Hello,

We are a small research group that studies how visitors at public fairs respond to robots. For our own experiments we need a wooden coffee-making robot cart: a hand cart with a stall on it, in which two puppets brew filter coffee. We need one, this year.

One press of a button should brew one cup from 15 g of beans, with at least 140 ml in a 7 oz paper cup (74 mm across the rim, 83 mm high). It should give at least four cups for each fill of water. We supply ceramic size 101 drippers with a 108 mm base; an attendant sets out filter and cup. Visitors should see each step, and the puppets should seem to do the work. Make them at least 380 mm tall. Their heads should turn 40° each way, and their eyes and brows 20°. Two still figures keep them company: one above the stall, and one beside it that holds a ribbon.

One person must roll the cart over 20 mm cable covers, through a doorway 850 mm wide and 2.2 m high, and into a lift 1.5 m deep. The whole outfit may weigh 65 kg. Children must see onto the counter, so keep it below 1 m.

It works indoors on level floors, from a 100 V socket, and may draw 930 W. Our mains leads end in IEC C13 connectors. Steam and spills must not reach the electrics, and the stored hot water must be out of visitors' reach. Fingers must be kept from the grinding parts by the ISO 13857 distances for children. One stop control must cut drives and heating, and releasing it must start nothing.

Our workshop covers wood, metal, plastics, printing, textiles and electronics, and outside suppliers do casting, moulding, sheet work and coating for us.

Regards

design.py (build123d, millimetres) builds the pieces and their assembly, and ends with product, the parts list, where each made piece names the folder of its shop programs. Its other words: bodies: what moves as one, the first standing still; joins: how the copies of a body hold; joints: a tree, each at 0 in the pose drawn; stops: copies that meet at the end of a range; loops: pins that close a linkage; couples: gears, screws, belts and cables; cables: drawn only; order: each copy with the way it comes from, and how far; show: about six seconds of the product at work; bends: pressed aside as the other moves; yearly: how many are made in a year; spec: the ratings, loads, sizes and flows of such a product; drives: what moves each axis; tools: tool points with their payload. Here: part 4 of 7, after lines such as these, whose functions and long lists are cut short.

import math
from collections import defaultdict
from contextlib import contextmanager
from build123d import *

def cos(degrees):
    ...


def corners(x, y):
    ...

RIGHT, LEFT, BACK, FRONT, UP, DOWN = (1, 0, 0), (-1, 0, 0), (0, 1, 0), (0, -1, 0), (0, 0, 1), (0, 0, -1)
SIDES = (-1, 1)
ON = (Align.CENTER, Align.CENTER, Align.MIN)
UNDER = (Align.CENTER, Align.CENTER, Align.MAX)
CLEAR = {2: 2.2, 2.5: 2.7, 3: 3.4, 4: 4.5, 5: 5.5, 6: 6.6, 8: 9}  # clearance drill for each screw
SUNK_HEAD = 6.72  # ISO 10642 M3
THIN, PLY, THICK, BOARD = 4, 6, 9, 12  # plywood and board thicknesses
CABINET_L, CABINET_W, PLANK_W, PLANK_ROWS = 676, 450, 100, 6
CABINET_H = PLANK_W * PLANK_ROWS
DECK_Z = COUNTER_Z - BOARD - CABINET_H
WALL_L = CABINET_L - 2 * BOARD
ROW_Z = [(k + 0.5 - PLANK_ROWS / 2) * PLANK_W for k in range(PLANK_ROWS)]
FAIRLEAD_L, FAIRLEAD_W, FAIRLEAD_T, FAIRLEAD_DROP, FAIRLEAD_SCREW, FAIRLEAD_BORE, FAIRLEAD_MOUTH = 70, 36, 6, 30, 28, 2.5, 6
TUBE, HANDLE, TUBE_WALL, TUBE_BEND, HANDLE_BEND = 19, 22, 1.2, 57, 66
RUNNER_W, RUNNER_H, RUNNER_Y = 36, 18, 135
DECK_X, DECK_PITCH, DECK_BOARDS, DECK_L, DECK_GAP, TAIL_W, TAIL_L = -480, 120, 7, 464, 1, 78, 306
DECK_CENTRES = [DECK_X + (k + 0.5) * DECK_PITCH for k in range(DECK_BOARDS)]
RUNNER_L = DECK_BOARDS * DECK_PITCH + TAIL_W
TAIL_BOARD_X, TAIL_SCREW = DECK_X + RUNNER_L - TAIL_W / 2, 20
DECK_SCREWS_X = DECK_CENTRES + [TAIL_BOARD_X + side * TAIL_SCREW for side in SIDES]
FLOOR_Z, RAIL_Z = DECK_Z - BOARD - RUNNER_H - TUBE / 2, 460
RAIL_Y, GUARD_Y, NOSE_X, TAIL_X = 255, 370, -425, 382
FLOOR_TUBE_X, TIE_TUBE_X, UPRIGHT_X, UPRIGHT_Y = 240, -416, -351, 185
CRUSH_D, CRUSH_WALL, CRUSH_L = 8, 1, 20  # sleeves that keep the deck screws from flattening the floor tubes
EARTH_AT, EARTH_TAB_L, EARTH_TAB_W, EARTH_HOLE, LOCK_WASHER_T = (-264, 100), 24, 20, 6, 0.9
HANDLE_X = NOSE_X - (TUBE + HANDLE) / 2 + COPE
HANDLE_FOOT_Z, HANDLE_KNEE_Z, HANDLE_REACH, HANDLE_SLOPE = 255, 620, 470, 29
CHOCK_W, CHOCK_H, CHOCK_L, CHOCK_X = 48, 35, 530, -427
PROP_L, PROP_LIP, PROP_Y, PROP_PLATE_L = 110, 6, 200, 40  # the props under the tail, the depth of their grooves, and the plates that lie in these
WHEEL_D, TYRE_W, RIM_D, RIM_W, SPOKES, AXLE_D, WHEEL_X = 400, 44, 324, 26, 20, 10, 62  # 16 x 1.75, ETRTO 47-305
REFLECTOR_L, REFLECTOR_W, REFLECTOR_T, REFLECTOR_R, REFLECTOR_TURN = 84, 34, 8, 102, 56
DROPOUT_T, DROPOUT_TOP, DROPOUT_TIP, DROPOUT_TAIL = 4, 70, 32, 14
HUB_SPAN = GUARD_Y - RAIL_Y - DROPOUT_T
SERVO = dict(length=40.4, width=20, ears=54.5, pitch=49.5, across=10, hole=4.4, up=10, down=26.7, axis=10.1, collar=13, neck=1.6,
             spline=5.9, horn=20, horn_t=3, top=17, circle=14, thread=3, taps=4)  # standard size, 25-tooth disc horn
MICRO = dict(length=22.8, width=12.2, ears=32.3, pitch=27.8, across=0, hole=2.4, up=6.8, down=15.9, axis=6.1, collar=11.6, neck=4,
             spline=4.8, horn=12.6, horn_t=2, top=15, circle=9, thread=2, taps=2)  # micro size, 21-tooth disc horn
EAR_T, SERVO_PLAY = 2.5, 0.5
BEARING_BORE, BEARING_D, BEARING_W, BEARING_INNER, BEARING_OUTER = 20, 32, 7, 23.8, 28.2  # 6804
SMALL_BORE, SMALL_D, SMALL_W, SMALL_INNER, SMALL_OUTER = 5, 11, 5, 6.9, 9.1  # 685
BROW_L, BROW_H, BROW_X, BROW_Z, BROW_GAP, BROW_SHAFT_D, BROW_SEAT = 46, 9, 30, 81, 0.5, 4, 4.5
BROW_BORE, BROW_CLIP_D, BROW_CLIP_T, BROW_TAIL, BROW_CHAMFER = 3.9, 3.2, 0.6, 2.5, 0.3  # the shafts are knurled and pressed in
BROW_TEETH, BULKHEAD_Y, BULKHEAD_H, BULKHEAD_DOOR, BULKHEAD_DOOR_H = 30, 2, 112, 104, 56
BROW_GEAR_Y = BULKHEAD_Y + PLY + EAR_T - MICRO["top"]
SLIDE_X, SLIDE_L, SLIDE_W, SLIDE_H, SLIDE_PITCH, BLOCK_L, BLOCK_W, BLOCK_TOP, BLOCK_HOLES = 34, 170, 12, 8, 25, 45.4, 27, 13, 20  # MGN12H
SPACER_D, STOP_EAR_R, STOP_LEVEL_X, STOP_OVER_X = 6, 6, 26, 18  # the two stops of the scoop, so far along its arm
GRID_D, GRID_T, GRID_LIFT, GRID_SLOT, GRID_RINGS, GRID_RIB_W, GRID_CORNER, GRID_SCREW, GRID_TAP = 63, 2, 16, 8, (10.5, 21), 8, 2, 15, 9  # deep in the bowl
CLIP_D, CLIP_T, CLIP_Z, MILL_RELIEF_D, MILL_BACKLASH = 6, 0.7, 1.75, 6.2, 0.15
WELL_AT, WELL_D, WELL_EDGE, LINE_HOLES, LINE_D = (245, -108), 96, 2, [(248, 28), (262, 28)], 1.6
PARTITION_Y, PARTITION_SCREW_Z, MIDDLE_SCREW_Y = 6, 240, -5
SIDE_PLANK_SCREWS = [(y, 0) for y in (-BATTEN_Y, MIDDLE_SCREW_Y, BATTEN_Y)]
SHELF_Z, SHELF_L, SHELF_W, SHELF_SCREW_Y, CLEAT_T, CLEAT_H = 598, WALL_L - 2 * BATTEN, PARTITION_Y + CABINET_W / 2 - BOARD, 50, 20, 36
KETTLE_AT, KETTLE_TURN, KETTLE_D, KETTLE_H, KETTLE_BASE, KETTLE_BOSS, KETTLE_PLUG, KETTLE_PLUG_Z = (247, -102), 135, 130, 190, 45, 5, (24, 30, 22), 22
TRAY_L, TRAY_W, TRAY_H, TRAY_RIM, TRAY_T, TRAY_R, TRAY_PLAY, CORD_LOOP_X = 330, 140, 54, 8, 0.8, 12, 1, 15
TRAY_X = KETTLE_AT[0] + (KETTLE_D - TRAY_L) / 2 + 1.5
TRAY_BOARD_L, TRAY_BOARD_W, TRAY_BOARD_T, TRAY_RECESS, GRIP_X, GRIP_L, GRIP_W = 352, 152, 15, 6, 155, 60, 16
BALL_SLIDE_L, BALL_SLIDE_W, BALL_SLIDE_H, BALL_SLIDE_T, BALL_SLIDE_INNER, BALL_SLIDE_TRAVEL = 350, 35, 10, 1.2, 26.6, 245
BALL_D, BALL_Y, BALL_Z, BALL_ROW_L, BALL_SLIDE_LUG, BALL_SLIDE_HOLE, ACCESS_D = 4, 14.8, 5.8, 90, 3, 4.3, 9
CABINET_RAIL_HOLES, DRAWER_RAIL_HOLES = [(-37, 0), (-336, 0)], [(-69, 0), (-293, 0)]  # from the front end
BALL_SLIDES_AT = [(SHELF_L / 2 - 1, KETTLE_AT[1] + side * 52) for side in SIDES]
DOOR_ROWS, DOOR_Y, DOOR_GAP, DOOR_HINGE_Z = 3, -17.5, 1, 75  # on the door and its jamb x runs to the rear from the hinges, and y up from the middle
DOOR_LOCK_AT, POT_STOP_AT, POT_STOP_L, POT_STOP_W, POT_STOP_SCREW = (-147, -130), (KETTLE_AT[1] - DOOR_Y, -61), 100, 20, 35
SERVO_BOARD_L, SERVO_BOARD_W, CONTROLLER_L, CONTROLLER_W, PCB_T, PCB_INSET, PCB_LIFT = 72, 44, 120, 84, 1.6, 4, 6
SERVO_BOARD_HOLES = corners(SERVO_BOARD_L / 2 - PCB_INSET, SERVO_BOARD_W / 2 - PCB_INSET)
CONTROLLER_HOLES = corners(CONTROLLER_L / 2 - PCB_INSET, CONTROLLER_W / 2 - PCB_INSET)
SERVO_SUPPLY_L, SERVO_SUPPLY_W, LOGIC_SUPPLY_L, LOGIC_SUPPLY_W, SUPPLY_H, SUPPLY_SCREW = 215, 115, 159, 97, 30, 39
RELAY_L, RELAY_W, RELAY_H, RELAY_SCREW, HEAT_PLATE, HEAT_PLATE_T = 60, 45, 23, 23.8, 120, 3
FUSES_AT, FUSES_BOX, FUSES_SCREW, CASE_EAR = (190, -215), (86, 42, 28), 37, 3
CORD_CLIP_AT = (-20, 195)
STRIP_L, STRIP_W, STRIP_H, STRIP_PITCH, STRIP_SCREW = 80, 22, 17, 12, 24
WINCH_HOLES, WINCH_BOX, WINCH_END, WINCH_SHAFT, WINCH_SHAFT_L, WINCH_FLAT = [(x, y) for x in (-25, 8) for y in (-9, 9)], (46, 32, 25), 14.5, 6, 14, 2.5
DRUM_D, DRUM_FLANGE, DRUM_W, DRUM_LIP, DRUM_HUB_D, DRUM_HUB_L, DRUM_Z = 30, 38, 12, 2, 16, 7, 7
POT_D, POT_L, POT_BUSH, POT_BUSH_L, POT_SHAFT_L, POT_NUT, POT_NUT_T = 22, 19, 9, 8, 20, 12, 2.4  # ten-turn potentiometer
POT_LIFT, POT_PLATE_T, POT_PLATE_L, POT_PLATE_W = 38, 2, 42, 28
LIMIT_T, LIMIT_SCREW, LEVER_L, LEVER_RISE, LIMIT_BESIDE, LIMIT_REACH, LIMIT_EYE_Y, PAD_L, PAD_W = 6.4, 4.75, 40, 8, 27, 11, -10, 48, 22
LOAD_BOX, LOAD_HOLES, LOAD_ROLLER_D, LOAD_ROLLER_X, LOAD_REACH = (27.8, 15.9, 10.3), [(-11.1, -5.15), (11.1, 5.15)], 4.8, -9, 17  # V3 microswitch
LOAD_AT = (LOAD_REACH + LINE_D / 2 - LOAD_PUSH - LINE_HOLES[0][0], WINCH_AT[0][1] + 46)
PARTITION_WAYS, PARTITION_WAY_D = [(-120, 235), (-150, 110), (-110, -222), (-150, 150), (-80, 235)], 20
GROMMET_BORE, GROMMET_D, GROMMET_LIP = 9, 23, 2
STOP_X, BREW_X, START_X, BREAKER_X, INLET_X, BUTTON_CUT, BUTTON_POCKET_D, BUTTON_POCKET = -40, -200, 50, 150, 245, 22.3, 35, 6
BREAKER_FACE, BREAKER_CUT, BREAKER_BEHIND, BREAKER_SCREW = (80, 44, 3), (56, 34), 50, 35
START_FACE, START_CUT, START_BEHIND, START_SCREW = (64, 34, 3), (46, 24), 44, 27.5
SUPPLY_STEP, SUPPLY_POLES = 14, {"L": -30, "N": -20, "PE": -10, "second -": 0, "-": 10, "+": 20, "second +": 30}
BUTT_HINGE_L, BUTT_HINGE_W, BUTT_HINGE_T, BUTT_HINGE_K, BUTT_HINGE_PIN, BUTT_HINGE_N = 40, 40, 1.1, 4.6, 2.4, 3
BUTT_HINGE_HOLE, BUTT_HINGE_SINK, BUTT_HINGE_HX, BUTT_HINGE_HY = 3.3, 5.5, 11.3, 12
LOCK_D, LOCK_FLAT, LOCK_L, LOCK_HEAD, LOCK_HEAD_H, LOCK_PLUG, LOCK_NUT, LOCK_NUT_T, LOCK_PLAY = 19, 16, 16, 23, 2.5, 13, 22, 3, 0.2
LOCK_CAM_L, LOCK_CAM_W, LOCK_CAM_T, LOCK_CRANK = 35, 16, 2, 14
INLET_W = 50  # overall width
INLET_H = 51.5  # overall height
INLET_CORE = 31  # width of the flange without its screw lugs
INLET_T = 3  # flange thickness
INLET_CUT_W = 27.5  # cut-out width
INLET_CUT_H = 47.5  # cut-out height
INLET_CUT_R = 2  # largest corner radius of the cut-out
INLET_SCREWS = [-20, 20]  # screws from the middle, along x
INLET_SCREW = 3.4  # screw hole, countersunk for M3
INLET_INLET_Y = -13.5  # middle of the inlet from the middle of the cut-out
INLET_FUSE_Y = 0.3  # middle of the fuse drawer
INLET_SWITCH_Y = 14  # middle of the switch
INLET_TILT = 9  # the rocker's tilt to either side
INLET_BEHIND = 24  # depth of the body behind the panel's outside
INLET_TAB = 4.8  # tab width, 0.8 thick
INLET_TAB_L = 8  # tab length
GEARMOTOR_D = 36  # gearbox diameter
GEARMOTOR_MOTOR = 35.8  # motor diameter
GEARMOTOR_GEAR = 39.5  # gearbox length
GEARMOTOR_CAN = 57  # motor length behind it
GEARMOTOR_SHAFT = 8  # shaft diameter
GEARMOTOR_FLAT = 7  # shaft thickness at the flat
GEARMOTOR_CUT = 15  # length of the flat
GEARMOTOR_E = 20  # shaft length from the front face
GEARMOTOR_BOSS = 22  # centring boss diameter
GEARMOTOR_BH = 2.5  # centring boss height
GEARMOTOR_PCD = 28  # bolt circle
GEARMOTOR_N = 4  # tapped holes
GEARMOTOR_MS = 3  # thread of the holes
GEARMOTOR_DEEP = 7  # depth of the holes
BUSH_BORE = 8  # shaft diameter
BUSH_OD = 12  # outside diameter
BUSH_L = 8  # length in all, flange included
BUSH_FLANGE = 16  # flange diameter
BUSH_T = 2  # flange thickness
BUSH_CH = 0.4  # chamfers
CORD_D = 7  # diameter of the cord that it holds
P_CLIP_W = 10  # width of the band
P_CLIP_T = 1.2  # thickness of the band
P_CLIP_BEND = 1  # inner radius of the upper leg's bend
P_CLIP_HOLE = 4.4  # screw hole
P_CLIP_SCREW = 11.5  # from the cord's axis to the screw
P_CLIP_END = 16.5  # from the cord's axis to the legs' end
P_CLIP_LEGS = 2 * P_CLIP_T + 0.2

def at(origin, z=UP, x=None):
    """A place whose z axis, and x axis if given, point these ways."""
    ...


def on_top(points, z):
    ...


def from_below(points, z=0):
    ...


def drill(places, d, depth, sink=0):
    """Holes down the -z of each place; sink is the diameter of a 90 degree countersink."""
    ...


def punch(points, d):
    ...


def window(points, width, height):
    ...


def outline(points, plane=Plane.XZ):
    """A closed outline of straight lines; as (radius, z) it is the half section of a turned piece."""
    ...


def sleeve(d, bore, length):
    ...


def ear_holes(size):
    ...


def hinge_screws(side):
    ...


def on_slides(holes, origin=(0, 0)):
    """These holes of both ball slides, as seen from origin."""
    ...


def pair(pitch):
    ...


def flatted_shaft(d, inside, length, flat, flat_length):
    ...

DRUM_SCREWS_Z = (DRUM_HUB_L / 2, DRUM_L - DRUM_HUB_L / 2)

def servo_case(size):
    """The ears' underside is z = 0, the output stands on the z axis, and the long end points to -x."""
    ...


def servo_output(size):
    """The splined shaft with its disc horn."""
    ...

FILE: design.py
def make_micro_servo():
    return servo_case(MICRO)


def make_micro_horn():
    return servo_output(MICRO)


def make_winch_motor():
    length, width, height = WINCH_BOX
    with BuildPart() as motor:
        with Locations((WINCH_END, 0, 0)):
            Box(length, width, height, align=(Align.MAX, Align.CENTER, Align.MAX))
        with Locations(at((WINCH_END - length, 0, -height / 2), LEFT)):
            Cylinder(12.2, 45, align=ON)
        Cylinder(5, 0.8, align=ON)
        drill([Pos(0, 0, 0.8)], WINCH_SHAFT + 0.05, 12.8)
        drill(on_top(WINCH_HOLES, 0), 3, 5)
    return motor.part


def make_winch_shaft():
    return flatted_shaft(WINCH_SHAFT - 0.02, 12, WINCH_SHAFT_L, WINCH_FLAT, 11)


def make_potentiometer():
    """z = 0 is its mounting face; bush and shaft point down."""
    with BuildPart() as pot:
        Cylinder(POT_D / 2, POT_L, align=ON)
        Cylinder(POT_BUSH / 2, POT_BUSH_L, align=UNDER)
        drill(from_below([(0, 0)], -POT_BUSH_L), WINCH_SHAFT + 0.05, POT_BUSH_L)
    return pot.part


def make_pot_shaft():
    with BuildPart() as shaft:
        Cylinder(WINCH_SHAFT / 2 - 0.01, POT_SHAFT_L, align=UNDER)
        with Locations((WINCH_FLAT, 0, -POT_BUSH_L)):
            Box(WINCH_SHAFT, WINCH_SHAFT, POT_SHAFT_L, align=(Align.MIN, Align.CENTER, Align.MAX), mode=Mode.SUBTRACT)
    return shaft.part


def make_pot_nut():
    return nut(POT_BUSH, POT_NUT, POT_NUT_T)


def make_slide_rail():
    with BuildPart() as rail:
        Box(SLIDE_W, SLIDE_L, SLIDE_H, align=ON)
        with Locations(*[(side * SLIDE_W / 2, 0, 5.5) for side in SIDES]):
            Box(2, SLIDE_L, 2, mode=Mode.SUBTRACT)
        holes = on_top([(0, k * SLIDE_PITCH) for k in range(-3, 4)], SLIDE_H)
        drill(holes, 3.5, SLIDE_H)
        drill(holes, 6, 4.5)
    return rail.part


def make_slide_block():
    with BuildPart() as runner:
        with Locations((0, 0, BLOCK_TOP)):
            Box(BLOCK_W, BLOCK_L, 10, align=UNDER)
        Box(SLIDE_W + 0.1, BLOCK_L, SLIDE_H + 0.05, align=ON, mode=Mode.SUBTRACT)
        with Locations(*[(side * SLIDE_W / 2, 0, 5.5) for side in SIDES]):
            Box(1.9, BLOCK_L, 1.9)
        drill(on_top(corners(BLOCK_HOLES / 2, BLOCK_HOLES / 2), BLOCK_TOP), 3, 3.5)
    return runner.part


def circuit_board(length, width, holes):
    with BuildPart() as board:
        with BuildSketch():
            Rectangle(length, width)
            punch(holes, 3.2)
        extrude(amount=PCB_T)
    return board.part


def make_servo_board():
    return circuit_board(SERVO_BOARD_L, SERVO_BOARD_W, SERVO_BOARD_HOLES)


def make_controller():
    return circuit_board(CONTROLLER_L, CONTROLLER_W, CONTROLLER_HOLES)


def supply(length, width):
    """The terminals lie on the step at +x."""
    with BuildPart() as case:
        Box(length, width, SUPPLY_H, align=ON)
        with Locations((length / 2, 0, SUPPLY_H)):
            Box(2 * SUPPLY_STEP, width - 4, 2 * SUPPLY_STEP, mode=Mode.SUBTRACT)
        with Locations(*[((length - SUPPLY_STEP) / 2, y, SUPPLY_H - SUPPLY_STEP) for y in SUPPLY_POLES.values()]):
            Cylinder(3.3, 2.5, align=ON)
        with Locations((-8, 0, SUPPLY_H)):
            with GridLocations(12, 1, int(length / 16), 1):
                Box(4, width - 24, 2, mode=Mode.SUBTRACT)
        drill(from_below(pair(SUPPLY_SCREW)), 3, 5)
    return case.part


def make_servo_supply():
    return supply(SERVO_SUPPLY_L, SERVO_SUPPLY_W)


def make_logic_supply():
    return supply(LOGIC_SUPPLY_L, LOGIC_SUPPLY_W)


def eared_case(length, width, height, screw_x, screw):
    """A case that is screwed down by a lug at each end; its terminals lie on top, under a cover."""
    with BuildPart() as case:
        Box(length, width, height, align=ON)
        with Locations(*[(side * length / 2, 0, CASE_EAR) for side in SIDES]):
            Box(24, 12, height, align=ON, mode=Mode.SUBTRACT)
        drill(on_top(pair(screw_x), CASE_EAR), CLEAR[screw], CASE_EAR)
    return case.part


def make_relay():
    return eared_case(RELAY_L, RELAY_W, RELAY_H, RELAY_SCREW, 4)


def make_fuse_block():
    return eared_case(*FUSES_BOX, FUSES_SCREW, 3)


def make_terminal_strip():
    with BuildPart() as strip:
        Box(STRIP_L, STRIP_W, STRIP_H, align=ON)
        drill(on_top(pair(STRIP_SCREW), STRIP_H), 3.2, STRIP_H)
        drill(on_top(pair(STRIP_SCREW), STRIP_H), 6.5, STRIP_H - 4)
    return strip.part


def make_grommet():
    """Its groove starts at z = 0."""
    bore, waist, lip = GROMMET_BORE / 2, PARTITION_WAY_D / 2, GROMMET_D / 2
    with BuildPart() as grommet:
        revolve(outline([(bore, -GROMMET_LIP), (waist - 1, -GROMMET_LIP), (lip, 0), (waist, 0), (waist, PLY), (lip, PLY), (lip, PLY + GROMMET_LIP), (bore, PLY + GROMMET_LIP)]))
    return grommet.part


def make_limit_switch():
    with BuildPart() as switch:
        with Locations((0, 2.2, 0)):
            Box(19.8, 10.2, LIMIT_T, align=ON)
        drill(on_top(pair(LIMIT_SCREW), LIMIT_T), 2.35, LIMIT_T)
    return switch.part


def make_limit_lever():
    """It rises from the switch at +y, and reaches out to -x."""
    with BuildPart() as lever:
        with Locations(Pos(8, 7.3, 1.4) * Rot(0, 0, -LEVER_RISE)):
            Box(LEVER_L, 0.4, 3.6, align=(Align.MAX, Align.MIN, Align.MIN))
    return lever.part


def make_load_switch():
    with BuildPart() as switch:
        Box(*LOAD_BOX, align=ON)
        drill(on_top(LOAD_HOLES, LOAD_BOX[2]), 3.1, LOAD_BOX[2])
    return switch.part


def make_load_lever():
    """It rises from the switch at +y; the line lies in the groove of its roller."""
    r, foot = LOAD_ROLLER_D / 2, LOAD_BOX[1] / 2
    roller = (LOAD_ROLLER_X, LOAD_REACH - r)
    with BuildPart() as lever:
        with BuildSketch(Plane.XY.offset(LOAD_BOX[2] / 2)):
            Polygon(roller, (LOAD_ROLLER_X, LOAD_REACH - 2 * r - 0.5), (2, foot), (5, foot), align=None)
            with Locations(roller):
                Circle(r + LINE_D / 2)
        extrude(amount=r, both=True)
        with BuildSketch(Plane.XY.offset(LOAD_BOX[2] / 2)):
            with Locations(roller):
                Circle(r + LINE_D / 2)
                Circle(r, mode=Mode.SUBTRACT)
        extrude(amount=r / 2, both=True, mode=Mode.SUBTRACT)
    return lever.part


def make_stop_button():
    with BuildPart() as button:
        revolve(outline([(0, -16), (11, -16), (11, 0), (14.75, 0), (14.75, 11), (9, 11), (9, 20), (20, 20), (20, 33), (14, 39), (0, 39)]))
    return button.part


def make_brew_button():
    with BuildPart() as button:
        revolve(outline([(0, -16), (11, -16), (11, 0), (14.75, 0), (14.75, 11), (11.5, 11), (11.5, 9), (0, 9)]))
    return button.part


def make_button_contacts():
    with BuildPart() as contacts:
        Cylinder(14.5, 12, align=UNDER)
        with Locations((0, 0, -12)):
            Box(20, 38, 31, align=UNDER)
        drill([Pos(0, 0, 0)], 22, 12)
    return contacts.part


def panel_switch(face, cut, behind, screw_x, keys):
    """Its flange lies on the panel; each key is (x, length, width, height)."""
    with BuildPart() as switch:
        Box(*face, align=ON)
        Box(cut[0] - 0.6, cut[1] - 0.6, behind, align=UNDER)
        for x, *key in keys:
            with Locations((x, 0, face[2])):
                Box(*key, align=ON)
        drill(on_top(pair(screw_x), face[2]), CLEAR[3], face[2])
    return switch.part


def make_start_switch():
    return panel_switch(START_FACE, START_CUT, START_BEHIND, START_SCREW, [(x, 17, 20, 8) for x, _ in pair(11)])


def make_breaker():
    """With its lever and its test button."""
    return panel_switch(BREAKER_FACE, BREAKER_CUT, BREAKER_BEHIND, BREAKER_SCREW, [(-10, 8, 16, 11), (14, 8, 8, 3)])


def make_kettle():
    """Handle and socket are at -x."""
    r = KETTLE_D / 2
    with BuildPart() as kettle:
        with BuildSketch(Plane.XZ):
            with Locations((-r, 110)):
                RectangleRounded(68, 110, 16)
                RectangleRounded(48, 86, 8, mode=Mode.SUBTRACT)
        extrude(amount=10, both=True)
        Cylinder(r, KETTLE_H, align=ON)
        with Locations((-r, 0, KETTLE_PLUG_Z)):
            Box(2 * KETTLE_BOSS, KETTLE_PLUG[1] + 4, KETTLE_PLUG[2] + 4)
        drill([Pos(0, 0, KETTLE_H)], KETTLE_D - 4, KETTLE_H - KETTLE_BASE)
    return kettle.part


def make_kettle_plug():
    with BuildPart() as plug:
        Box(*KETTLE_PLUG, align=(Align.MAX, Align.CENTER, Align.CENTER))
        fillet(plug.edges().filter_by(Axis.X), 4)
    return plug.part


def make_drip_tray():
    """The kettle stands inside its rim, on a sunk grid; under that it holds more than the kettle does."""
    grid = TRAY_H - TRAY_RIM
    with BuildPart() as tray:
        with BuildSketch():
            RectangleRounded(TRAY_L, TRAY_W, TRAY_R)
        extrude(amount=TRAY_H)
        for z, height in ((TRAY_T, grid - 3 * TRAY_T), (grid, TRAY_RIM)):
            with BuildSketch(Plane.XY.offset(z)):
                RectangleRounded(TRAY_L - 2 * TRAY_T, TRAY_W - 2 * TRAY_T, TRAY_R - TRAY_T)
            extrude(amount=height, mode=Mode.SUBTRACT)
        with BuildSketch(Plane.XY.offset(grid)):
            with GridLocations(20, 64, 15, 2):
                SlotOverall(56, 10, rotation=90)
        extrude(amount=-2 * TRAY_T, mode=Mode.SUBTRACT)
    return tray.part


REARWARD = (Align.MAX, Align.CENTER, Align.MIN)
BALL_ROWS = [at((0, side * BALL_Y, BALL_Z), LEFT) for side in SIDES]
SLIDE_REAR = BALL_SLIDE_T - BALL_SLIDE_L
BALL_SLIDE_LUG_Y = BALL_SLIDE_INNER / 2 - BALL_SLIDE_LUG / 2


def make_cabinet_rail():
    """The fixed half of a ball slide, with its rows of balls and both stops; it runs back from its front end to -x."""
    t, lug = BALL_SLIDE_T, BALL_SLIDE_LUG
    with BuildPart() as rail:
        Box(BALL_SLIDE_L, BALL_SLIDE_W, BALL_SLIDE_H - t, align=REARWARD)
        with Locations((0, 0, t)):
            Box(-SLIDE_REAR, BALL_SLIDE_W - 2 * t, BALL_SLIDE_H, align=REARWARD, mode=Mode.SUBTRACT)
        with Locations(*BALL_ROWS):
            Cylinder(BALL_D / 2, BALL_ROW_L, align=ON)
        with Locations(*[(SLIDE_REAR + BALL_SLIDE_TRAVEL + 2 * lug, side * BALL_SLIDE_LUG_Y, 0) for side in SIDES]):
            Box(lug, lug, lug, align=REARWARD)
        drill(on_top(CABINET_RAIL_HOLES, t), BALL_SLIDE_HOLE, t)
        drill(on_top(DRAWER_RAIL_HOLES, t), ACCESS_D, t)
    return rail.part


def make_drawer_rail():
    t, lug = BALL_SLIDE_T, BALL_SLIDE_LUG
    with BuildPart() as rail:
        with Locations((0, 0, lug + 0.2)):
            Box(-SLIDE_REAR, BALL_SLIDE_INNER, BALL_SLIDE_H - lug - 0.2, align=REARWARD)
        Box(-SLIDE_REAR, BALL_SLIDE_INNER - 2 * t, BALL_SLIDE_H - t, align=REARWARD, mode=Mode.SUBTRACT)
        with Locations(*[(SLIDE_REAR + lug, side * BALL_SLIDE_LUG_Y, t + 0.2) for side in SIDES]):
            Box(lug, lug, lug, align=REARWARD)
        with Locations(*BALL_ROWS):
            Cylinder(BALL_D / 2 + 0.05, BALL_SLIDE_L, align=ON, mode=Mode.SUBTRACT)
        drill(on_top(DRAWER_RAIL_HOLES, BALL_SLIDE_H), BALL_SLIDE_HOLE, t)
        drill(on_top(CABINET_RAIL_HOLES, BALL_SLIDE_H), ACCESS_D, t)
    return rail.part


# ---------------------------------------------------------------- standard parts


def wood_screw(d, length):
    with BuildPart() as screw:
        revolve(outline([(0, 0), (d, 0), (d / 2, -d / 2), (d / 2, 1.2 * d - length), (d / 25, -length), (0, -length)]))
        with PolarLocations(0, 2, angular_range=180):
            Box(d, d / 5, d / 2, mode=Mode.SUBTRACT)
    return screw.part


def sunk_screw(d, length):
    with BuildPart() as screw:
        revolve(outline([(0, 0), (SUNK_HEAD / 2, 0), (d / 2, (d - SUNK_HEAD) / 2), (d / 2, -length), (0, -length)]))
        with BuildSketch():
            RegularPolygon(1, 6, major_radius=False)
        extrude(amount=-1.2, mode=Mode.SUBTRACT)
    return screw.part


def pan_screw(d, length, head, height, point=0):
    tip = [(d / 2, point - length), (d / 10, -length)] if point else [(d / 2, d / 8 - length), (0.38 * d, -length)]
    with BuildPart() as screw:
        revolve(outline([(0, height), (0.3 * head, height), (head / 2, 0.5 * height), (head / 2, 0), (d / 2, 0), *tip, (0, -length)]))
        with Locations((0, 0, height)):
            with PolarLocations(0, 2, angular_range=180):
                Box(head / 2, d / 5, height, mode=Mode.SUBTRACT)
    return screw.part


def socket_screw(d, length, head):
    """With no head it is a set screw."""
    with BuildPart() as screw:
        Cylinder(d / 2, length, align=UNDER)
        if head:
            Cylinder(head / 2, d, align=ON)
        with BuildSketch(Plane.XY.offset(d if head else 0)):
            RegularPolygon(0.4 * d if head else d / 4, 6, major_radius=False)
        extrude(amount=-d / 2, mode=Mode.SUBTRACT)
    return screw.part


def nut(d, flats, height, dome=0):
    with BuildPart() as piece:
        with BuildSketch():
            RegularPolygon(flats / 2, 6, major_radius=False)
        extrude(amount=height)
        if dome:
            Cylinder(flats / 2 - 0.35, dome, align=ON)
            fillet(piece.edges().sort_by(Axis.Z)[-1], flats / 2 - 0.6)
        drill(from_below([(0, 0)]), d, dome - 4 if dome else height)
    return piece.part


def e_clip(groove, outside, thickness):
    with BuildPart() as clip:
        with BuildSketch():
            Circle(outside / 2)
            Circle(groove / 2, mode=Mode.SUBTRACT)
            window([(outside / 2, 0)], outside, 0.88 * groove)
        extrude(amount=thickness)
    return clip.part


def make_spindle_clip():
    return e_clip(CLIP_D, 12, CLIP_T)


def make_brow_clip():
    return e_clip(BROW_CLIP_D, 7, BROW_CLIP_T)


PAN_HEADS = {2: (4, 1.6), 2.2: (4.2, 1.8), 2.9: (5.5, 2.4), 3: (5.6, 2.4), 4: (8, 3.1), 4.2: (8, 3.5), 4.8: (9.1, 4)}
NUTS = {2: (4, 1.6), 3: (5.5, 2.4), 4: (7, 3.2), 10: (16, 8.4)}


def standard(name):
    """A screw or nut by its standard's name."""
    kind, size = name.split()
    d, *length = (float(v) for v in size.lstrip("M").split("x"))
    if kind == "WOOD":
        return wood_screw(d, *length)
    if kind == "ISO10642":
        return sunk_screw(d, *length)
    if kind in ("TAPPING", "ISO7045"):
        return pan_screw(d, *length, *PAN_HEADS[d], point=0.8 * d * (kind == "TAPPING"))
    if kind in ("ISO4762", "ISO4026"):
        return socket_screw(d, *length, {3: 5.5, 4: 7}[d] * (kind == "ISO4762"))
    return nut(d, 13, 6.4, dome=16) if kind == "DIN1587" else nut(d, *NUTS[d])


def make_bearing_inner():
    return sleeve(BEARING_INNER, BEARING_BORE, BEARING_W)


def make_bearing_outer():
    with BuildPart() as ring:
        add(sleeve(BEARING_D, BEARING_OUTER, BEARING_W))
        with Locations((0, 0, 0.3)):
            add(sleeve(BEARING_OUTER, BEARING_INNER + 0.1, BEARING_W - 0.6))
    return ring.part


def make_small_inner():
    return sleeve(SMALL_INNER, SMALL_BORE, SMALL_W)


def make_small_outer():
    with BuildPart() as ring:
        add(sleeve(SMALL_D, SMALL_OUTER, SMALL_W))
        with Locations((0, 0, 0.3)):
            add(sleeve(SMALL_OUTER, SMALL_INNER + 0.1, SMALL_W - 0.6))
    return ring.part


def make_lock_washer():
    with BuildPart() as washer:
        add(sleeve(7.6, 4.1, LOCK_WASHER_T))
        Box(7.6, 0.6, LOCK_WASHER_T, align=(Align.MIN, Align.CENTER, Align.MIN), mode=Mode.SUBTRACT)
    return washer.part


def make_board_spacer():
    return sleeve(SPACER_D, 3.2, PCB_LIFT)


def make_servo_spacer():
    return sleeve(SPACER_D, 3.2, SERVO["top"])


def make_pot_spacer():
    return sleeve(SPACER_D, 3.2, POT_LIFT)


def make_grid_spacer():
    return sleeve(SPACER_D, 3.2, GRID_LIFT)


def make_fairlead_spacer():
    return sleeve(SPACER_D, 3.2, FAIRLEAD_DROP)


def make_gear_spacer():
    return sleeve(8, BROW_SHAFT_D + 0.3, BULKHEAD_Y - BROW_GEAR_Y - 0.3)


# ---------------------------------------------------------------- hinge, lock, inlet, mill motor, bush and cord clip


def hinge_leaf(side, knuckles):
    """It lies on z = 0; the pin runs along y."""
    pitch, width = BUTT_HINGE_L / BUTT_HINGE_N, BUTT_HINGE_W / 2 - BUTT_HINGE_K / 2 - 0.2
    with BuildPart() as leaf:
        with Locations((side * (BUTT_HINGE_W - width) / 2, 0)):
            Box(width, BUTT_HINGE_L, BUTT_HINGE_T, align=ON)
        for k in knuckles:
            y, wide = (k + 0.5) * pitch - BUTT_HINGE_L / 2, pitch - 0.15 * (0 < k < BUTT_HINGE_N - 1)  # play between the knuckles
            with Locations((side * (BUTT_HINGE_K / 4 + 0.1), y)):
                Box(BUTT_HINGE_K / 2 + 0.2, wide, BUTT_HINGE_T, align=ON)
            with Locations(at((0, y, BUTT_HINGE_K / 2), BACK)):
                Cylinder(BUTT_HINGE_K / 2, wide)
        drill(on_top([(side * BUTT_HINGE_HX, way * BUTT_HINGE_HY) for way in SIDES], BUTT_HINGE_T), BUTT_HINGE_HOLE, BUTT_HINGE_T, BUTT_HINGE_SINK)
    return leaf.part


def make_fixed_leaf():
    with BuildPart() as leaf:
        add(hinge_leaf(-1, range(0, BUTT_HINGE_N, 2)))
        with Locations(at((0, 0, BUTT_HINGE_K / 2), BACK)):
            Cylinder(BUTT_HINGE_PIN / 2, BUTT_HINGE_L)
    return leaf.part


def make_moving_leaf():
    with BuildPart() as leaf:
        add(hinge_leaf(1, range(1, BUTT_HINGE_N, 2)))
        drill([at((0, BUTT_HINGE_L / 2, BUTT_HINGE_K / 2), BACK)], BUTT_HINGE_PIN + 0.06, BUTT_HINGE_L)
    return leaf.part


def make_lock_barrel():
    with BuildPart() as barrel:
        Cylinder(LOCK_D / 2, LOCK_L, align=UNDER)
        Box(LOCK_D, LOCK_FLAT, 2 * LOCK_L, mode=Mode.INTERSECT)
        Cylinder(LOCK_HEAD / 2, LOCK_HEAD_H, align=ON)
        chamfer(barrel.edges().group_by(Axis.Z)[-1], 1)
        drill([Pos(0, 0, LOCK_HEAD_H)], LOCK_PLUG + 0.1, LOCK_L + LOCK_HEAD_H)
    return barrel.part


def make_lock_plug():
    with BuildPart() as plug:
        with Locations((0, 0, LOCK_HEAD_H)):
            Cylinder(LOCK_PLUG / 2, LOCK_HEAD_H + LOCK_L + LOCK_PLAY, align=UNDER)
            Box(2.3, 7.8, LOCK_L, align=UNDER, mode=Mode.SUBTRACT)  # keyway
    return plug.part


def make_lock_cam():
    """Locked it points along +x, and is cranked forward to lie behind a plank."""
    root, tip = -LOCK_L - LOCK_PLAY, -BOARD - LOCK_PLAY
    near = [(-LOCK_CAM_W / 2, root), (LOCK_CRANK, root), (LOCK_CRANK, tip), (LOCK_CAM_L, tip)]
    far = [(LOCK_CAM_L, tip - LOCK_CAM_T), (LOCK_CRANK + LOCK_CAM_T, tip - LOCK_CAM_T), (LOCK_CRANK + LOCK_CAM_T, root - LOCK_CAM_T), (-LOCK_CAM_W / 2, root - LOCK_CAM_T)]
    with BuildPart() as cam:
        extrude(outline(near + far), amount=LOCK_CAM_W / 2, both=True)
        with BuildSketch(Plane.XY.offset(root - LOCK_CAM_T)):
            RegularPolygon(4, 6, major_radius=False)  # its screw
        extrude(amount=-3.5)
    return cam.part


def make_lock_nut():
    return nut(LOCK_D, LOCK_NUT, LOCK_NUT_T)


def make_inlet():
    floor = INLET_T - 16.5  # the pins stand on it
    with BuildPart() as inlet:
        with BuildSketch():
            RectangleRounded(INLET_CORE, INLET_H, 2)
            for x in INLET_SCREWS:
                with Locations((x, 0)):
                    Circle(INLET_W / 2 - abs(x))
            make_hull()
        extrude(amount=INLET_T)
        with BuildSketch():
            RectangleRounded(INLET_CUT_W - 0.4, INLET_CUT_H - 0.4, INLET_CUT_R + 0.3)
        extrude(amount=-INLET_BEHIND)
        with BuildSketch(Plane.XY.offset(INLET_T)):
            with Locations((0, INLET_INLET_Y)):
                Polygon((-12.3, -8.3), (12.3, -8.3), (12.3, 3.3), (7.3, 8.3), (-7.3, 8.3), (-12.3, 3.3), align=None)
        extrude(amount=-16.5, mode=Mode.SUBTRACT)
        with Locations((-7, INLET_INLET_Y - 2, floor - 0.5), (7, INLET_INLET_Y - 2, floor - 0.5), (0, INLET_INLET_Y + 2, floor - 0.5)):
            Box(2, 4, 15.5, align=(Align.CENTER, Align.CENTER, Align.MIN))
        with Locations((-7, INLET_INLET_Y - 2, -INLET_BEHIND), (7, INLET_INLET_Y - 2, -INLET_BEHIND), (0, INLET_INLET_Y + 2, -INLET_BEHIND), *[(x, INLET_SWITCH_Y + y, -INLET_BEHIND) for x in (-4, 4) for y in (-3.5, 3.5)]):
            Box(0.8, INLET_TAB, 2 * INLET_TAB_L)
        with Locations((0, INLET_SWITCH_Y, INLET_T)):
            Box(19.2, 13, 18, mode=Mode.SUBTRACT)  # the rocker's well
        for x in INLET_SCREWS:
            with Locations((x, 0, INLET_T)):
                CounterSinkHole(INLET_SCREW / 2, 3.2)
        with BuildSketch(Plane.XY.offset(INLET_T)):
            with Locations((0, INLET_FUSE_Y)):
                Rectangle(24, 8)
                Rectangle(23, 7, mode=Mode.SUBTRACT)
            with Locations((0, INLET_FUSE_Y - 3)):
                Rectangle(7, 2)  # notch to pull the drawer out
        extrude(amount=-1.5, mode=Mode.SUBTRACT)
    return inlet.part


def make_inlet_rocker():
    with BuildPart() as rocker:
        with BuildSketch(Plane.XZ):
            Polygon((-8.8, 3.2), (0, 1.8), (8.8, 3.2), (8.2, -3), (-8.2, -3), align=None)
        extrude(amount=6.3, both=True)
    return rocker.part.moved(Location((0, INLET_SWITCH_Y, INLET_T - 1), (0, -INLET_TILT, 0)))


def make_mill_gearbox():
    with BuildPart() as box:
        with Locations((0, 0, -GEARMOTOR_GEAR / 2)):
            Cylinder(GEARMOTOR_D / 2, GEARMOTOR_GEAR)
        chamfer(box.edges(), 0.4)
        with BuildSketch(Plane.XY.offset(-GEARMOTOR_DEEP - 1), Plane.XY.offset(2 - GEARMOTOR_GEAR)):
            Circle(GEARMOTOR_D / 2)
            Circle(GEARMOTOR_D / 2 - 0.4, mode=Mode.SUBTRACT)
        extrude(amount=0.5, mode=Mode.SUBTRACT)  # joints of front cover, ring gear and motor flange
        with Locations((0, 0, GEARMOTOR_BH / 2)):
            Cylinder(GEARMOTOR_BOSS / 2, GEARMOTOR_BH)
        with PolarLocations(GEARMOTOR_PCD / 2, GEARMOTOR_N, 45):
            Cylinder(GEARMOTOR_MS / 2, 2 * GEARMOTOR_DEEP, mode=Mode.SUBTRACT)
        Cylinder(GEARMOTOR_SHAFT / 2 + 0.1, 2 * GEARMOTOR_DEEP, mode=Mode.SUBTRACT)
    return box.part


def make_mill_motor():
    end = -GEARMOTOR_GEAR - GEARMOTOR_CAN
    with BuildPart() as motor:
        with Locations((0, 0, end + GEARMOTOR_CAN / 2)):
            Cylinder(GEARMOTOR_MOTOR / 2, GEARMOTOR_CAN)
        fillet(motor.edges().group_by(Axis.Z)[0], GEARMOTOR_MOTOR * 0.03)
        with Locations((0, 0, end + GEARMOTOR_CAN * 0.45)):
            Cylinder(GEARMOTOR_MOTOR / 2 + 0.08, GEARMOTOR_CAN * 0.6)  # flux ring rolled round the can
        with Locations((0, 0, end - 1)):
            Cylinder(GEARMOTOR_MOTOR * 0.16, 2)  # rear bearing
        with Locations((GEARMOTOR_MOTOR * 0.33, 0, end - 2.5), (-GEARMOTOR_MOTOR * 0.33, 0, end - 2.5)):
            Box(0.5, GEARMOTOR_MOTOR * 0.09, 7)  # terminals
    return motor.part


def make_mill_motor_shaft():
    with BuildPart() as shaft:
        with Locations((0, 0, (GEARMOTOR_E - GEARMOTOR_DEEP) / 2)):
            Cylinder(GEARMOTOR_SHAFT / 2, GEARMOTOR_E + GEARMOTOR_DEEP)
        chamfer(shaft.edges().group_by(Axis.Z)[-1], 0.4)
        with Locations((GEARMOTOR_FLAT, 0, GEARMOTOR_E - GEARMOTOR_CUT / 2)):
            Box(GEARMOTOR_SHAFT, GEARMOTOR_SHAFT, GEARMOTOR_CUT, mode=Mode.SUBTRACT)  # the flat
    return shaft.part


def flanged_bush(bore, outside, length, flange, thickness, edge):
    with BuildPart() as bush:
        with Locations((0, 0, thickness - length)):
            Cylinder(outside / 2, length, align=ON)
        Cylinder(flange / 2, thickness, align=ON)
        drill([Pos(0, 0, thickness)], bore, length)
        rims = bush.edges().filter_by(GeomType.CIRCLE).group_by(Axis.Z)
        chamfer(rims[0] + rims[-1], edge)
    return bush.part


def make_bush():
    return flanged_bush(BUSH_BORE, BUSH_OD, BUSH_L, BUSH_FLANGE, BUSH_T, BUSH_CH)


def make_cord_clip():
    """The cord runs along y over x = 0; the screw is at +x."""
    r, bend = (CORD_D + P_CLIP_T) / 2, P_CLIP_BEND + P_CLIP_T / 2  # to the middle of the band
    loop, upper = r + P_CLIP_T / 2, P_CLIP_LEGS - P_CLIP_T / 2
    fall = math.degrees(math.asin((loop - upper - bend) / (r + bend)))
    knee = (r + bend) * cos(fall)
    with BuildPart() as band:
        with BuildLine(Plane.XZ) as path:
            Line((P_CLIP_END, P_CLIP_T / 2), (0, P_CLIP_T / 2))
            CenterArc((0, loop), r, -90, -270 - fall)
            CenterArc((knee, upper + bend), bend, 180 - fall, 90 + fall)
            Line((knee, upper), (P_CLIP_END, upper))
        with BuildSketch(Plane((P_CLIP_END, 0, P_CLIP_T / 2), x_dir=BACK, z_dir=LEFT)):
            Rectangle(P_CLIP_W, P_CLIP_T)
        sweep(path=path.line)
        drill([Pos(P_CLIP_SCREW, 0, P_CLIP_LEGS)], P_CLIP_HOLE, P_CLIP_LEGS)
        fillet(band.edges().filter_by(Axis.Z).group_by(Axis.X)[-1], 0.4 * P_CLIP_W)
    return band.part


# ---------------------------------------------------------------- where each copy goes, and in what order
#
# Every metric screw, nut and set screw on a moving part goes in with medium thread locker. Glue on a bearing ring is retaining compound in metal, and epoxy in plywood.
# Each servo is centred before its link goes on, and its ear screws are tightened last, so that it lines up with its bearing.
# Where pieces are glued the varnish is masked. The teeth of the wooden gears are waxed.
# The ears of a micro servo put their screws close to its pocket: these pilot holes are soaked with thin glue first, so that the wood doesn't split.

places, bodies, joins, joints, drives, couples, loops, stops, cables, gives = defaultdict(list), {"cart": []}, [], [], [], [], [], [], [], []
order = []
_open_steps = [order]
ORIGIN = Location()


def spot(frame, point=(0, 0, 0)):
    return [round(v, 3) for v in (frame * Pos(*point)).position]


def way(frame, direction=UP):
    return [round(v, 6) for v in (frame * Pos(*direction)).position - frame.position]


def copy_of(piece, place, body):
    places[piece].append(place)
    name = f"{piece}-{len(places[piece])}"
    bodies.setdefault(body, []).append(name)
    return name

def put(piece, place, body="cart", come=UP, travel=80, **how):
    """One copy, which comes from the direction come of its own axes. Other words join it to copies that are there, or say how it goes in."""
    name = copy_of(piece, place, body)
    special = {word: how.pop(word) for word in ("in_place", "path") if word in how}
    _open_steps[-1].append({"put": [name], **(special or {"from": way(place, come), "travel": travel})})
    joins.extend([name, other, kind] for kind, others in how.items() for other in ([others] if isinstance(others, str) else others))
    return name


def put_unit(parts, come=UP, travel=80, **words):
    """Copies that come in one step, such as the parts of a bought unit, each as (piece, place, body)."""
    names = [copy_of(*part) for part in parts]
    _open_steps[-1].append({"put": names, "from": way(parts[0][1], come), "travel": travel, **words})
    return names


def fasten(piece, where, body="cart", travel=50, **words):
    """Screws or nuts that go in side by side."""
    return put_unit([(piece, place, body) for place in where], UP, travel, **words)


@contextmanager
def group(name, frame, come=UP, travel=150):
    """What is put meanwhile is built aside, and then comes as one."""
    steps = []
    _open_steps.append(steps)
    yield
    _open_steps.pop()
    _open_steps[-1] += [{"group": name, "steps": steps}, {"put": ["@" + name], "from": way(frame, come), "travel": travel}]


def within(frame, local_places):
    return [frame * place for place in local_places]


def hinge(name, on, frame, axis=UP, span=None, moves=None, **more):
    joints.append({"name": name, "type": "hinge", "on": on, "moves": moves or name, "at": spot(frame), "axis": way(frame, axis), **({"range": list(span)} if span else {}), **more})


def drive(joint, by, rating):
    drives.append({"joint": joint, "by": list(by), **rating})


def meshed(phase, direction, teeth, other_teeth):
    """Where a tooth of a gear stands that meshes, in that direction, with one whose tooth stands at phase."""
    return direction + 180 + 180 / other_teeth - (phase - direction) * teeth / other_teeth


SERVO_KINDS = {"Servo": (SERVO, "Servo horn", "TAPPING 2.9x9.5"), "Micro servo": (MICRO, "Micro horn", "TAPPING 2.2x9.5"), "Elbow servo": (MICRO, "Elbow horn", "TAPPING 2.2x9.5")}
SERVO_RATING, MICRO_RATING, ELBOW_RATING = {"rated": 0.66, "peak": 2}, {"rated": 0.06, "peak": 0.18}, {"rated": 0.13, "peak": 0.4}


def fit_servo(kind, frame, body, horn, horn_body, from_behind=False):
    """A servo with its ear screws; horn is the place of what it turns, on the face of the horn."""
    size, horn_piece, screw = SERVO_KINDS[kind]
    unit = put_unit([(kind, frame, body), (horn_piece, horn * Pos(0, 0, -size["top"]), horn_body)], DOWN if from_behind else UP, 50)
    fasten(screw, within(frame, from_below(ear_holes(size)) if from_behind else on_top(ear_holes(size), EAR_T)), body, 20)
    return unit


def fit_bearing(frame, body, inner_body, seat, come=UP, kind="Bearing"):
    outer, inner = put_unit([(kind + " outer ring", frame, body), (kind + " inner ring", frame, inner_body)], come, 30)
    joins.append([outer, seat, "glue"])
    return inner


def fit_board(piece, frame, holes, body="cart"):
    put_unit([("Board spacer", place, body) for place in within(frame, on_top(holes, 0))], UP, 20)
    put(piece, frame * Pos(0, 0, PCB_LIFT), body, travel=30)
    fasten("ISO7045 M3x20", within(frame, on_top(holes, PCB_LIFT + PCB_T)), body, 25)
    fasten("ISO4032 M3", within(frame, from_below(holes, -PLY)), body, 10)


EARTH_STUD = Pos(*EARTH_AT, FLOOR_Z - DROPOUT_T / 2)


def build_cart():
    floor = Pos(0, 0, FLOOR_Z)
    middle = (NOSE_X + TAIL_X) / 2
    guards = [put("Guard", floor * Pos(NOSE_X, 0, 0), come=FRONT)]
    rails = [put("Floor rail", floor * Pos(middle, -RAIL_Y, 0), come=BACK, travel=300, weld=guards[0])]
    tubes = [put("Floor tube", floor * Pos(side * FLOOR_TUBE_X, 0, 0) * Rot(0, 0, 90), come=RIGHT, travel=300, weld=rails[0]) for side in SIDES]
    for side, tube in zip(SIDES, tubes):
        for y in (-RUNNER_Y, RUNNER_Y):
            put("Crush sleeve", floor * Pos(side * FLOOR_TUBE_X, y, TUBE / 2 - CRUSH_L), travel=30, weld=tube)
    put("Earth tab", EARTH_STUD, come=LEFT, travel=30, weld=tubes[0])
    rails.append(put("Floor rail", floor * Pos(middle, RAIL_Y, 0), come=BACK, weld=tubes))
    guards.append(put("Guard", floor * Pos(NOSE_X, 0, 0) * Rot(180, 0, 0), come=FRONT, travel=300, weld=[guards[0], rails[1]]))
    mid_z = (FLOOR_Z + RAIL_Z) / 2
    uprights = [put("Upright", at((UPRIGHT_X, side * RAIL_Y, mid_z), BACK, UP), come=RIGHT, weld=rail) for side, rail in zip(SIDES, rails)]
    uprights += [put("Upright", at((TAIL_X, side * UPRIGHT_Y, mid_z), RIGHT, UP), come=RIGHT, weld=guard) for side, guard in zip(SIDES, guards)]
    top = put("Top rail", Pos(HANDLE_X, 0, RAIL_Z), weld=uprights)
    put("Tie tube", Pos(TIE_TUBE_X, 0, RAIL_Z) * Rot(0, 0, 90), come=BACK, weld=top)
    stand = put("Stand", Pos(HANDLE_X, 0, HANDLE_FOOT_Z), come=LEFT, weld=guards)
    put("Handle", Pos(HANDLE_X, 0, HANDLE_FOOT_Z), come=LEFT, weld=[stand, top])
    for side, guard, rail in zip(SIDES, guards, rails):
        for y, tube in ((GUARD_Y, guard), (RAIL_Y, rail)):
            put("Dropout", at((WHEEL_X, side * y + DROPOUT_T / 2, WHEEL_D / 2), FRONT, RIGHT), come=FRONT, weld=tube)
    plates = [put("Prop plate", Pos(TAIL_X, side * PROP_Y, FLOOR_Z - TUBE / 2 - DROPOUT_T), come=DOWN, travel=30, weld=guard) for side, guard in zip(SIDES, guards)]
    fasten("ISO7045 M4x12", within(EARTH_STUD, from_below([(0, 0)])), travel=20)
    put("Lock washer", EARTH_STUD * Pos(0, 0, DROPOUT_T), travel=15)
    fasten("ISO4032 M4", [EARTH_STUD * Pos(0, 0, DROPOUT_T + LOCK_WASHER_T)], travel=15)
    for side, name in zip(SIDES, ("near wheel", "far wheel")):
        hub = at((WHEEL_X, side * (GUARD_Y + RAIL_Y) / 2, WHEEL_D / 2), FRONT, RIGHT)
        reflectors = [("Reflector", hub * Rot(0, 0, REFLECTOR_TURN + turn) * Pos(REFLECTOR_R, 0, 21), name) for turn in (0, 145)]
        put_unit([("Axle", hub, "cart"), ("Wheel", hub, name), ("Tyre", hub, name), *reflectors], FRONT, 300)
        for face in (UP, DOWN):
            fasten("ISO4032 M10", [hub * at(Vector(face) * (HUB_SPAN / 2 + DROPOUT_T), face)], travel=20)
        hinge(name, "cart", hub)
    # On its own stand the cart bears a slope of 11 degrees toward its tail. The chock levels the counter and would leave 7, or 5 with the kettle drawer out, without the props. It is for level floors only.
    # The props go under the tail first, while it is 22 higher; then the chock sets it into their grooves.
    for side, plate in zip(SIDES, plates):
        put("Tail prop", Pos(TAIL_X, side * PROP_Y, 0), come=(0, -side, 0), rests=plate)
    put("Chock", Pos(CHOCK_X, 0, 0) * Rot(0, 0, 90), come=BACK, rests=stand)

    under = DECK_Z - BOARD
    with group("deck", ORIGIN, UP, 20):
        for side in SIDES:
            put("Runner", Pos(DECK_X + RUNNER_L / 2, side * RUNNER_Y, under - RUNNER_H))
        for x in DECK_CENTRES + [TAIL_BOARD_X]:
            piece = "Tail board" if x == TAIL_BOARD_X else "Sill board" if abs(x) == DECK_CENTRES[-1] else "Deck board"
            put(piece, Pos(x, 0, under) * Rot(0, 0, -90 if x > 0 else 90), travel=30)
        fasten("WOOD 3x25", on_top([(x, side * RUNNER_Y) for x in DECK_SCREWS_X for side in SIDES], DECK_Z))
    _open_steps[-1][-1] = {"put": ["@deck"], "path": [[0, 0, 20], [-1000, 0, 0]]}
    fasten("TAPPING 4.8x32", from_below(corners(FLOOR_TUBE_X, RUNNER_Y), FLOOR_Z + TUBE / 2 - CRUSH_L))


CABINET = Pos(0, 0, DECK_Z + CABINET_H / 2)
PARTITION = CABINET * at((0, PARTITION_Y, 0), BACK, LEFT)
PARTITION_FACE = PARTITION * Pos(0, 0, PLY)
SWITCH_PANEL = CABINET * at((0, CABINET_W / 2 - BOARD, ROW_Z[-1]), BACK, LEFT)
CONTACTS = SWITCH_PANEL * Pos(0, 0, BUTTON_POCKET)
TRAY_BOARD = Pos(TRAY_X, KETTLE_AT[1], SHELF_Z + BALL_SLIDE_H)
TRAY = TRAY_BOARD * Pos(0, 0, TRAY_BOARD_T - TRAY_RECESS)
KETTLE = Pos(*KETTLE_AT, TRAY.position.Z + TRAY_H - TRAY_RIM) * Rot(0, 0, KETTLE_TURN)
KETTLE_SOCKET = KETTLE * Pos(-KETTLE_D / 2 - KETTLE_BOSS, 0, KETTLE_PLUG_Z)
DOOR = CABINET * at((WALL_L / 2, DOOR_Y, ROW_Z[-2]), RIGHT, BACK)
POT_Z = PLY + POT_LIFT + POT_PLATE_T
CORD_CLIP = PARTITION_FACE * Pos(*CORD_CLIP_AT) * Rot(0, 0, 90)
LOAD_SWITCH = PARTITION_FACE * Pos(*LOAD_AT, BOARD) * Rot(0, 0, 90)
winches = {}


def fit_plank(piece, frame, screws, thickness=BOARD, **how):
    name = put(piece, frame, travel=15, **how)
    fasten("WOOD 3x30" if thickness == BOARD else "WOOD 3x20", within(frame, on_top(screws, thickness)), travel=32)
    return name


def fit_side_plank(side, z, **how):
    fit_plank("Side plank", CABINET * at((side * WALL_L / 2, 0, z), (side, 0, 0), BACK), SIDE_PLANK_SCREWS, **how)


def fit_winch(name, origin):
    """A worm motor and its drum. The potentiometer tells how much line is out, even after the power has been cut."""
    frame, body = PARTITION * Pos(*origin) * Rot(0, 0, 180), name + " drum"
    pot = frame * Pos(0, 0, POT_Z)
    winches[name] = put_unit([("Winch motor", frame, "cart"), ("Winch shaft", frame, body)], DOWN, 30)
    fasten("ISO7045 M3x10", within(frame, on_top(WINCH_HOLES[2:], PLY)))
    put("Drum", frame * Pos(0, 0, DRUM_Z), body, travel=30)
    fasten("Pot spacer", within(frame, on_top(WINCH_HOLES[:2], PLY)), travel=20)
    with group(name + " potentiometer", frame, UP, 30):
        put("Pot plate", pot * Pos(0, 0, -POT_PLATE_T))
        put_unit([("Potentiometer", pot, "cart"), ("Pot shaft", pot, body)], UP, 30)
        put("Pot nut", pot * at((0, 0, -POT_PLATE_T), DOWN), travel=25)
    fasten("ISO4762 M3x50", within(pot, on_top(WINCH_HOLES[:2], 0)), travel=55)
    fasten("ISO4026 M3x5", [frame * at((WINCH_FLAT + 5, 0, DRUM_Z + z), RIGHT) for z in DRUM_SCREWS_Z], body, 12)


def fit_kettle():
    """The drawer brings the kettle out past the counter's end, handle and plug first. Each day, and before the cart is moved, it is unplugged and lifted off, and the tray is emptied."""
    body, slides = "kettle drawer", on_top(BALL_SLIDES_AT, SHELF_Z)
    with group(body, ORIGIN, UP, 280):
        board = put("Tray board", TRAY_BOARD, body)
        for place in slides:
            rails = put_unit([("Cabinet rail", place, "cart"), ("Drawer rail", place, body)], DOWN, 20)
            stops.extend({"joint": body, "at": end, "between": rails[::-1]} for end in (0, BALL_SLIDE_TRAVEL))
        fasten("TAPPING 4.2x9.5", from_below(on_slides(DRAWER_RAIL_HOLES), SHELF_Z + BALL_SLIDE_H - BALL_SLIDE_T), body, 25)
    fasten("TAPPING 4.2x9.5", on_top(on_slides(CABINET_RAIL_HOLES), SHELF_Z + BALL_SLIDE_T), travel=40)
    tray = put("Drip tray", TRAY, body, travel=260, rests=board)
    kettle, _ = put_unit([("Kettle", KETTLE, body), ("Kettle plug", KETTLE_SOCKET, body)], travel=220)
    joins.append([kettle, tray, "rests"])
    joints.append({"name": body, "type": "slide", "on": "cart", "moves": body, "at": spot(slides[0], (-BALL_ROW_L / 2, 0, BALL_Z)), "axis": list(RIGHT), "range": [0, BALL_SLIDE_TRAVEL],
                   "holds_by": "hand", "after": {"door lock": 90, "door": 180}})


def hang_door():
    face = DOOR * Pos(0, 0, BOARD)
    lock = face * Pos(*DOOR_LOCK_AT) * Rot(0, 0, -90)
    stop = DOOR * at((*POT_STOP_AT, 0), DOWN, RIGHT)
    heads = BUTT_HINGE_T + 3 - BUTT_HINGE_SINK / 2
    with group("door", DOOR, UP, 60):
        door = put("Door", DOOR, "door")
        put("Pot stop", stop, "door", travel=20)
        fasten("WOOD 3x20", within(stop, on_top(pair(POT_STOP_SCREW), BOARD)), "door", 25)
        barrel, plug = put_unit([("Lock barrel", lock, "door"), ("Lock plug", lock, "door lock")], travel=30)
        put("Lock nut", lock * at((0, 0, -BOARD), DOWN, RIGHT), "door", travel=15)
        put("Lock cam", lock, "door lock", DOWN, 15)
        for side in SIDES:
            place = face * Pos(0, side * DOOR_HINGE_Z) * Rot(0, 0, 180)
            put_unit([("Fixed leaf", place, "cart"), ("Moving leaf", place, "door")], travel=15)
        fasten("WOOD 3x12", within(face, on_top(hinge_screws(-1), heads)), "door", 20)
    fasten("WOOD 3x12", within(face, on_top(hinge_screws(1), heads)), travel=20)
    fit_side_plank(1, ROW_Z[-DOOR_ROWS - 1], path=[[20, 0, 0], [0, 0, 20], [200, 0, 0]])  # the lock's cam turns in behind this plank
    hinge("door", "cart", face * Pos(0, 0, BUTT_HINGE_K / 2), BACK, (0, 180), holds_by="hand", after={"door lock": 90})
    hinge("door lock", "door", lock, span=(0, 90), holds_by=[barrel, plug])
    stops.append({"joint": "door", "at": 0, "between": [door, "Corner batten-2"]})
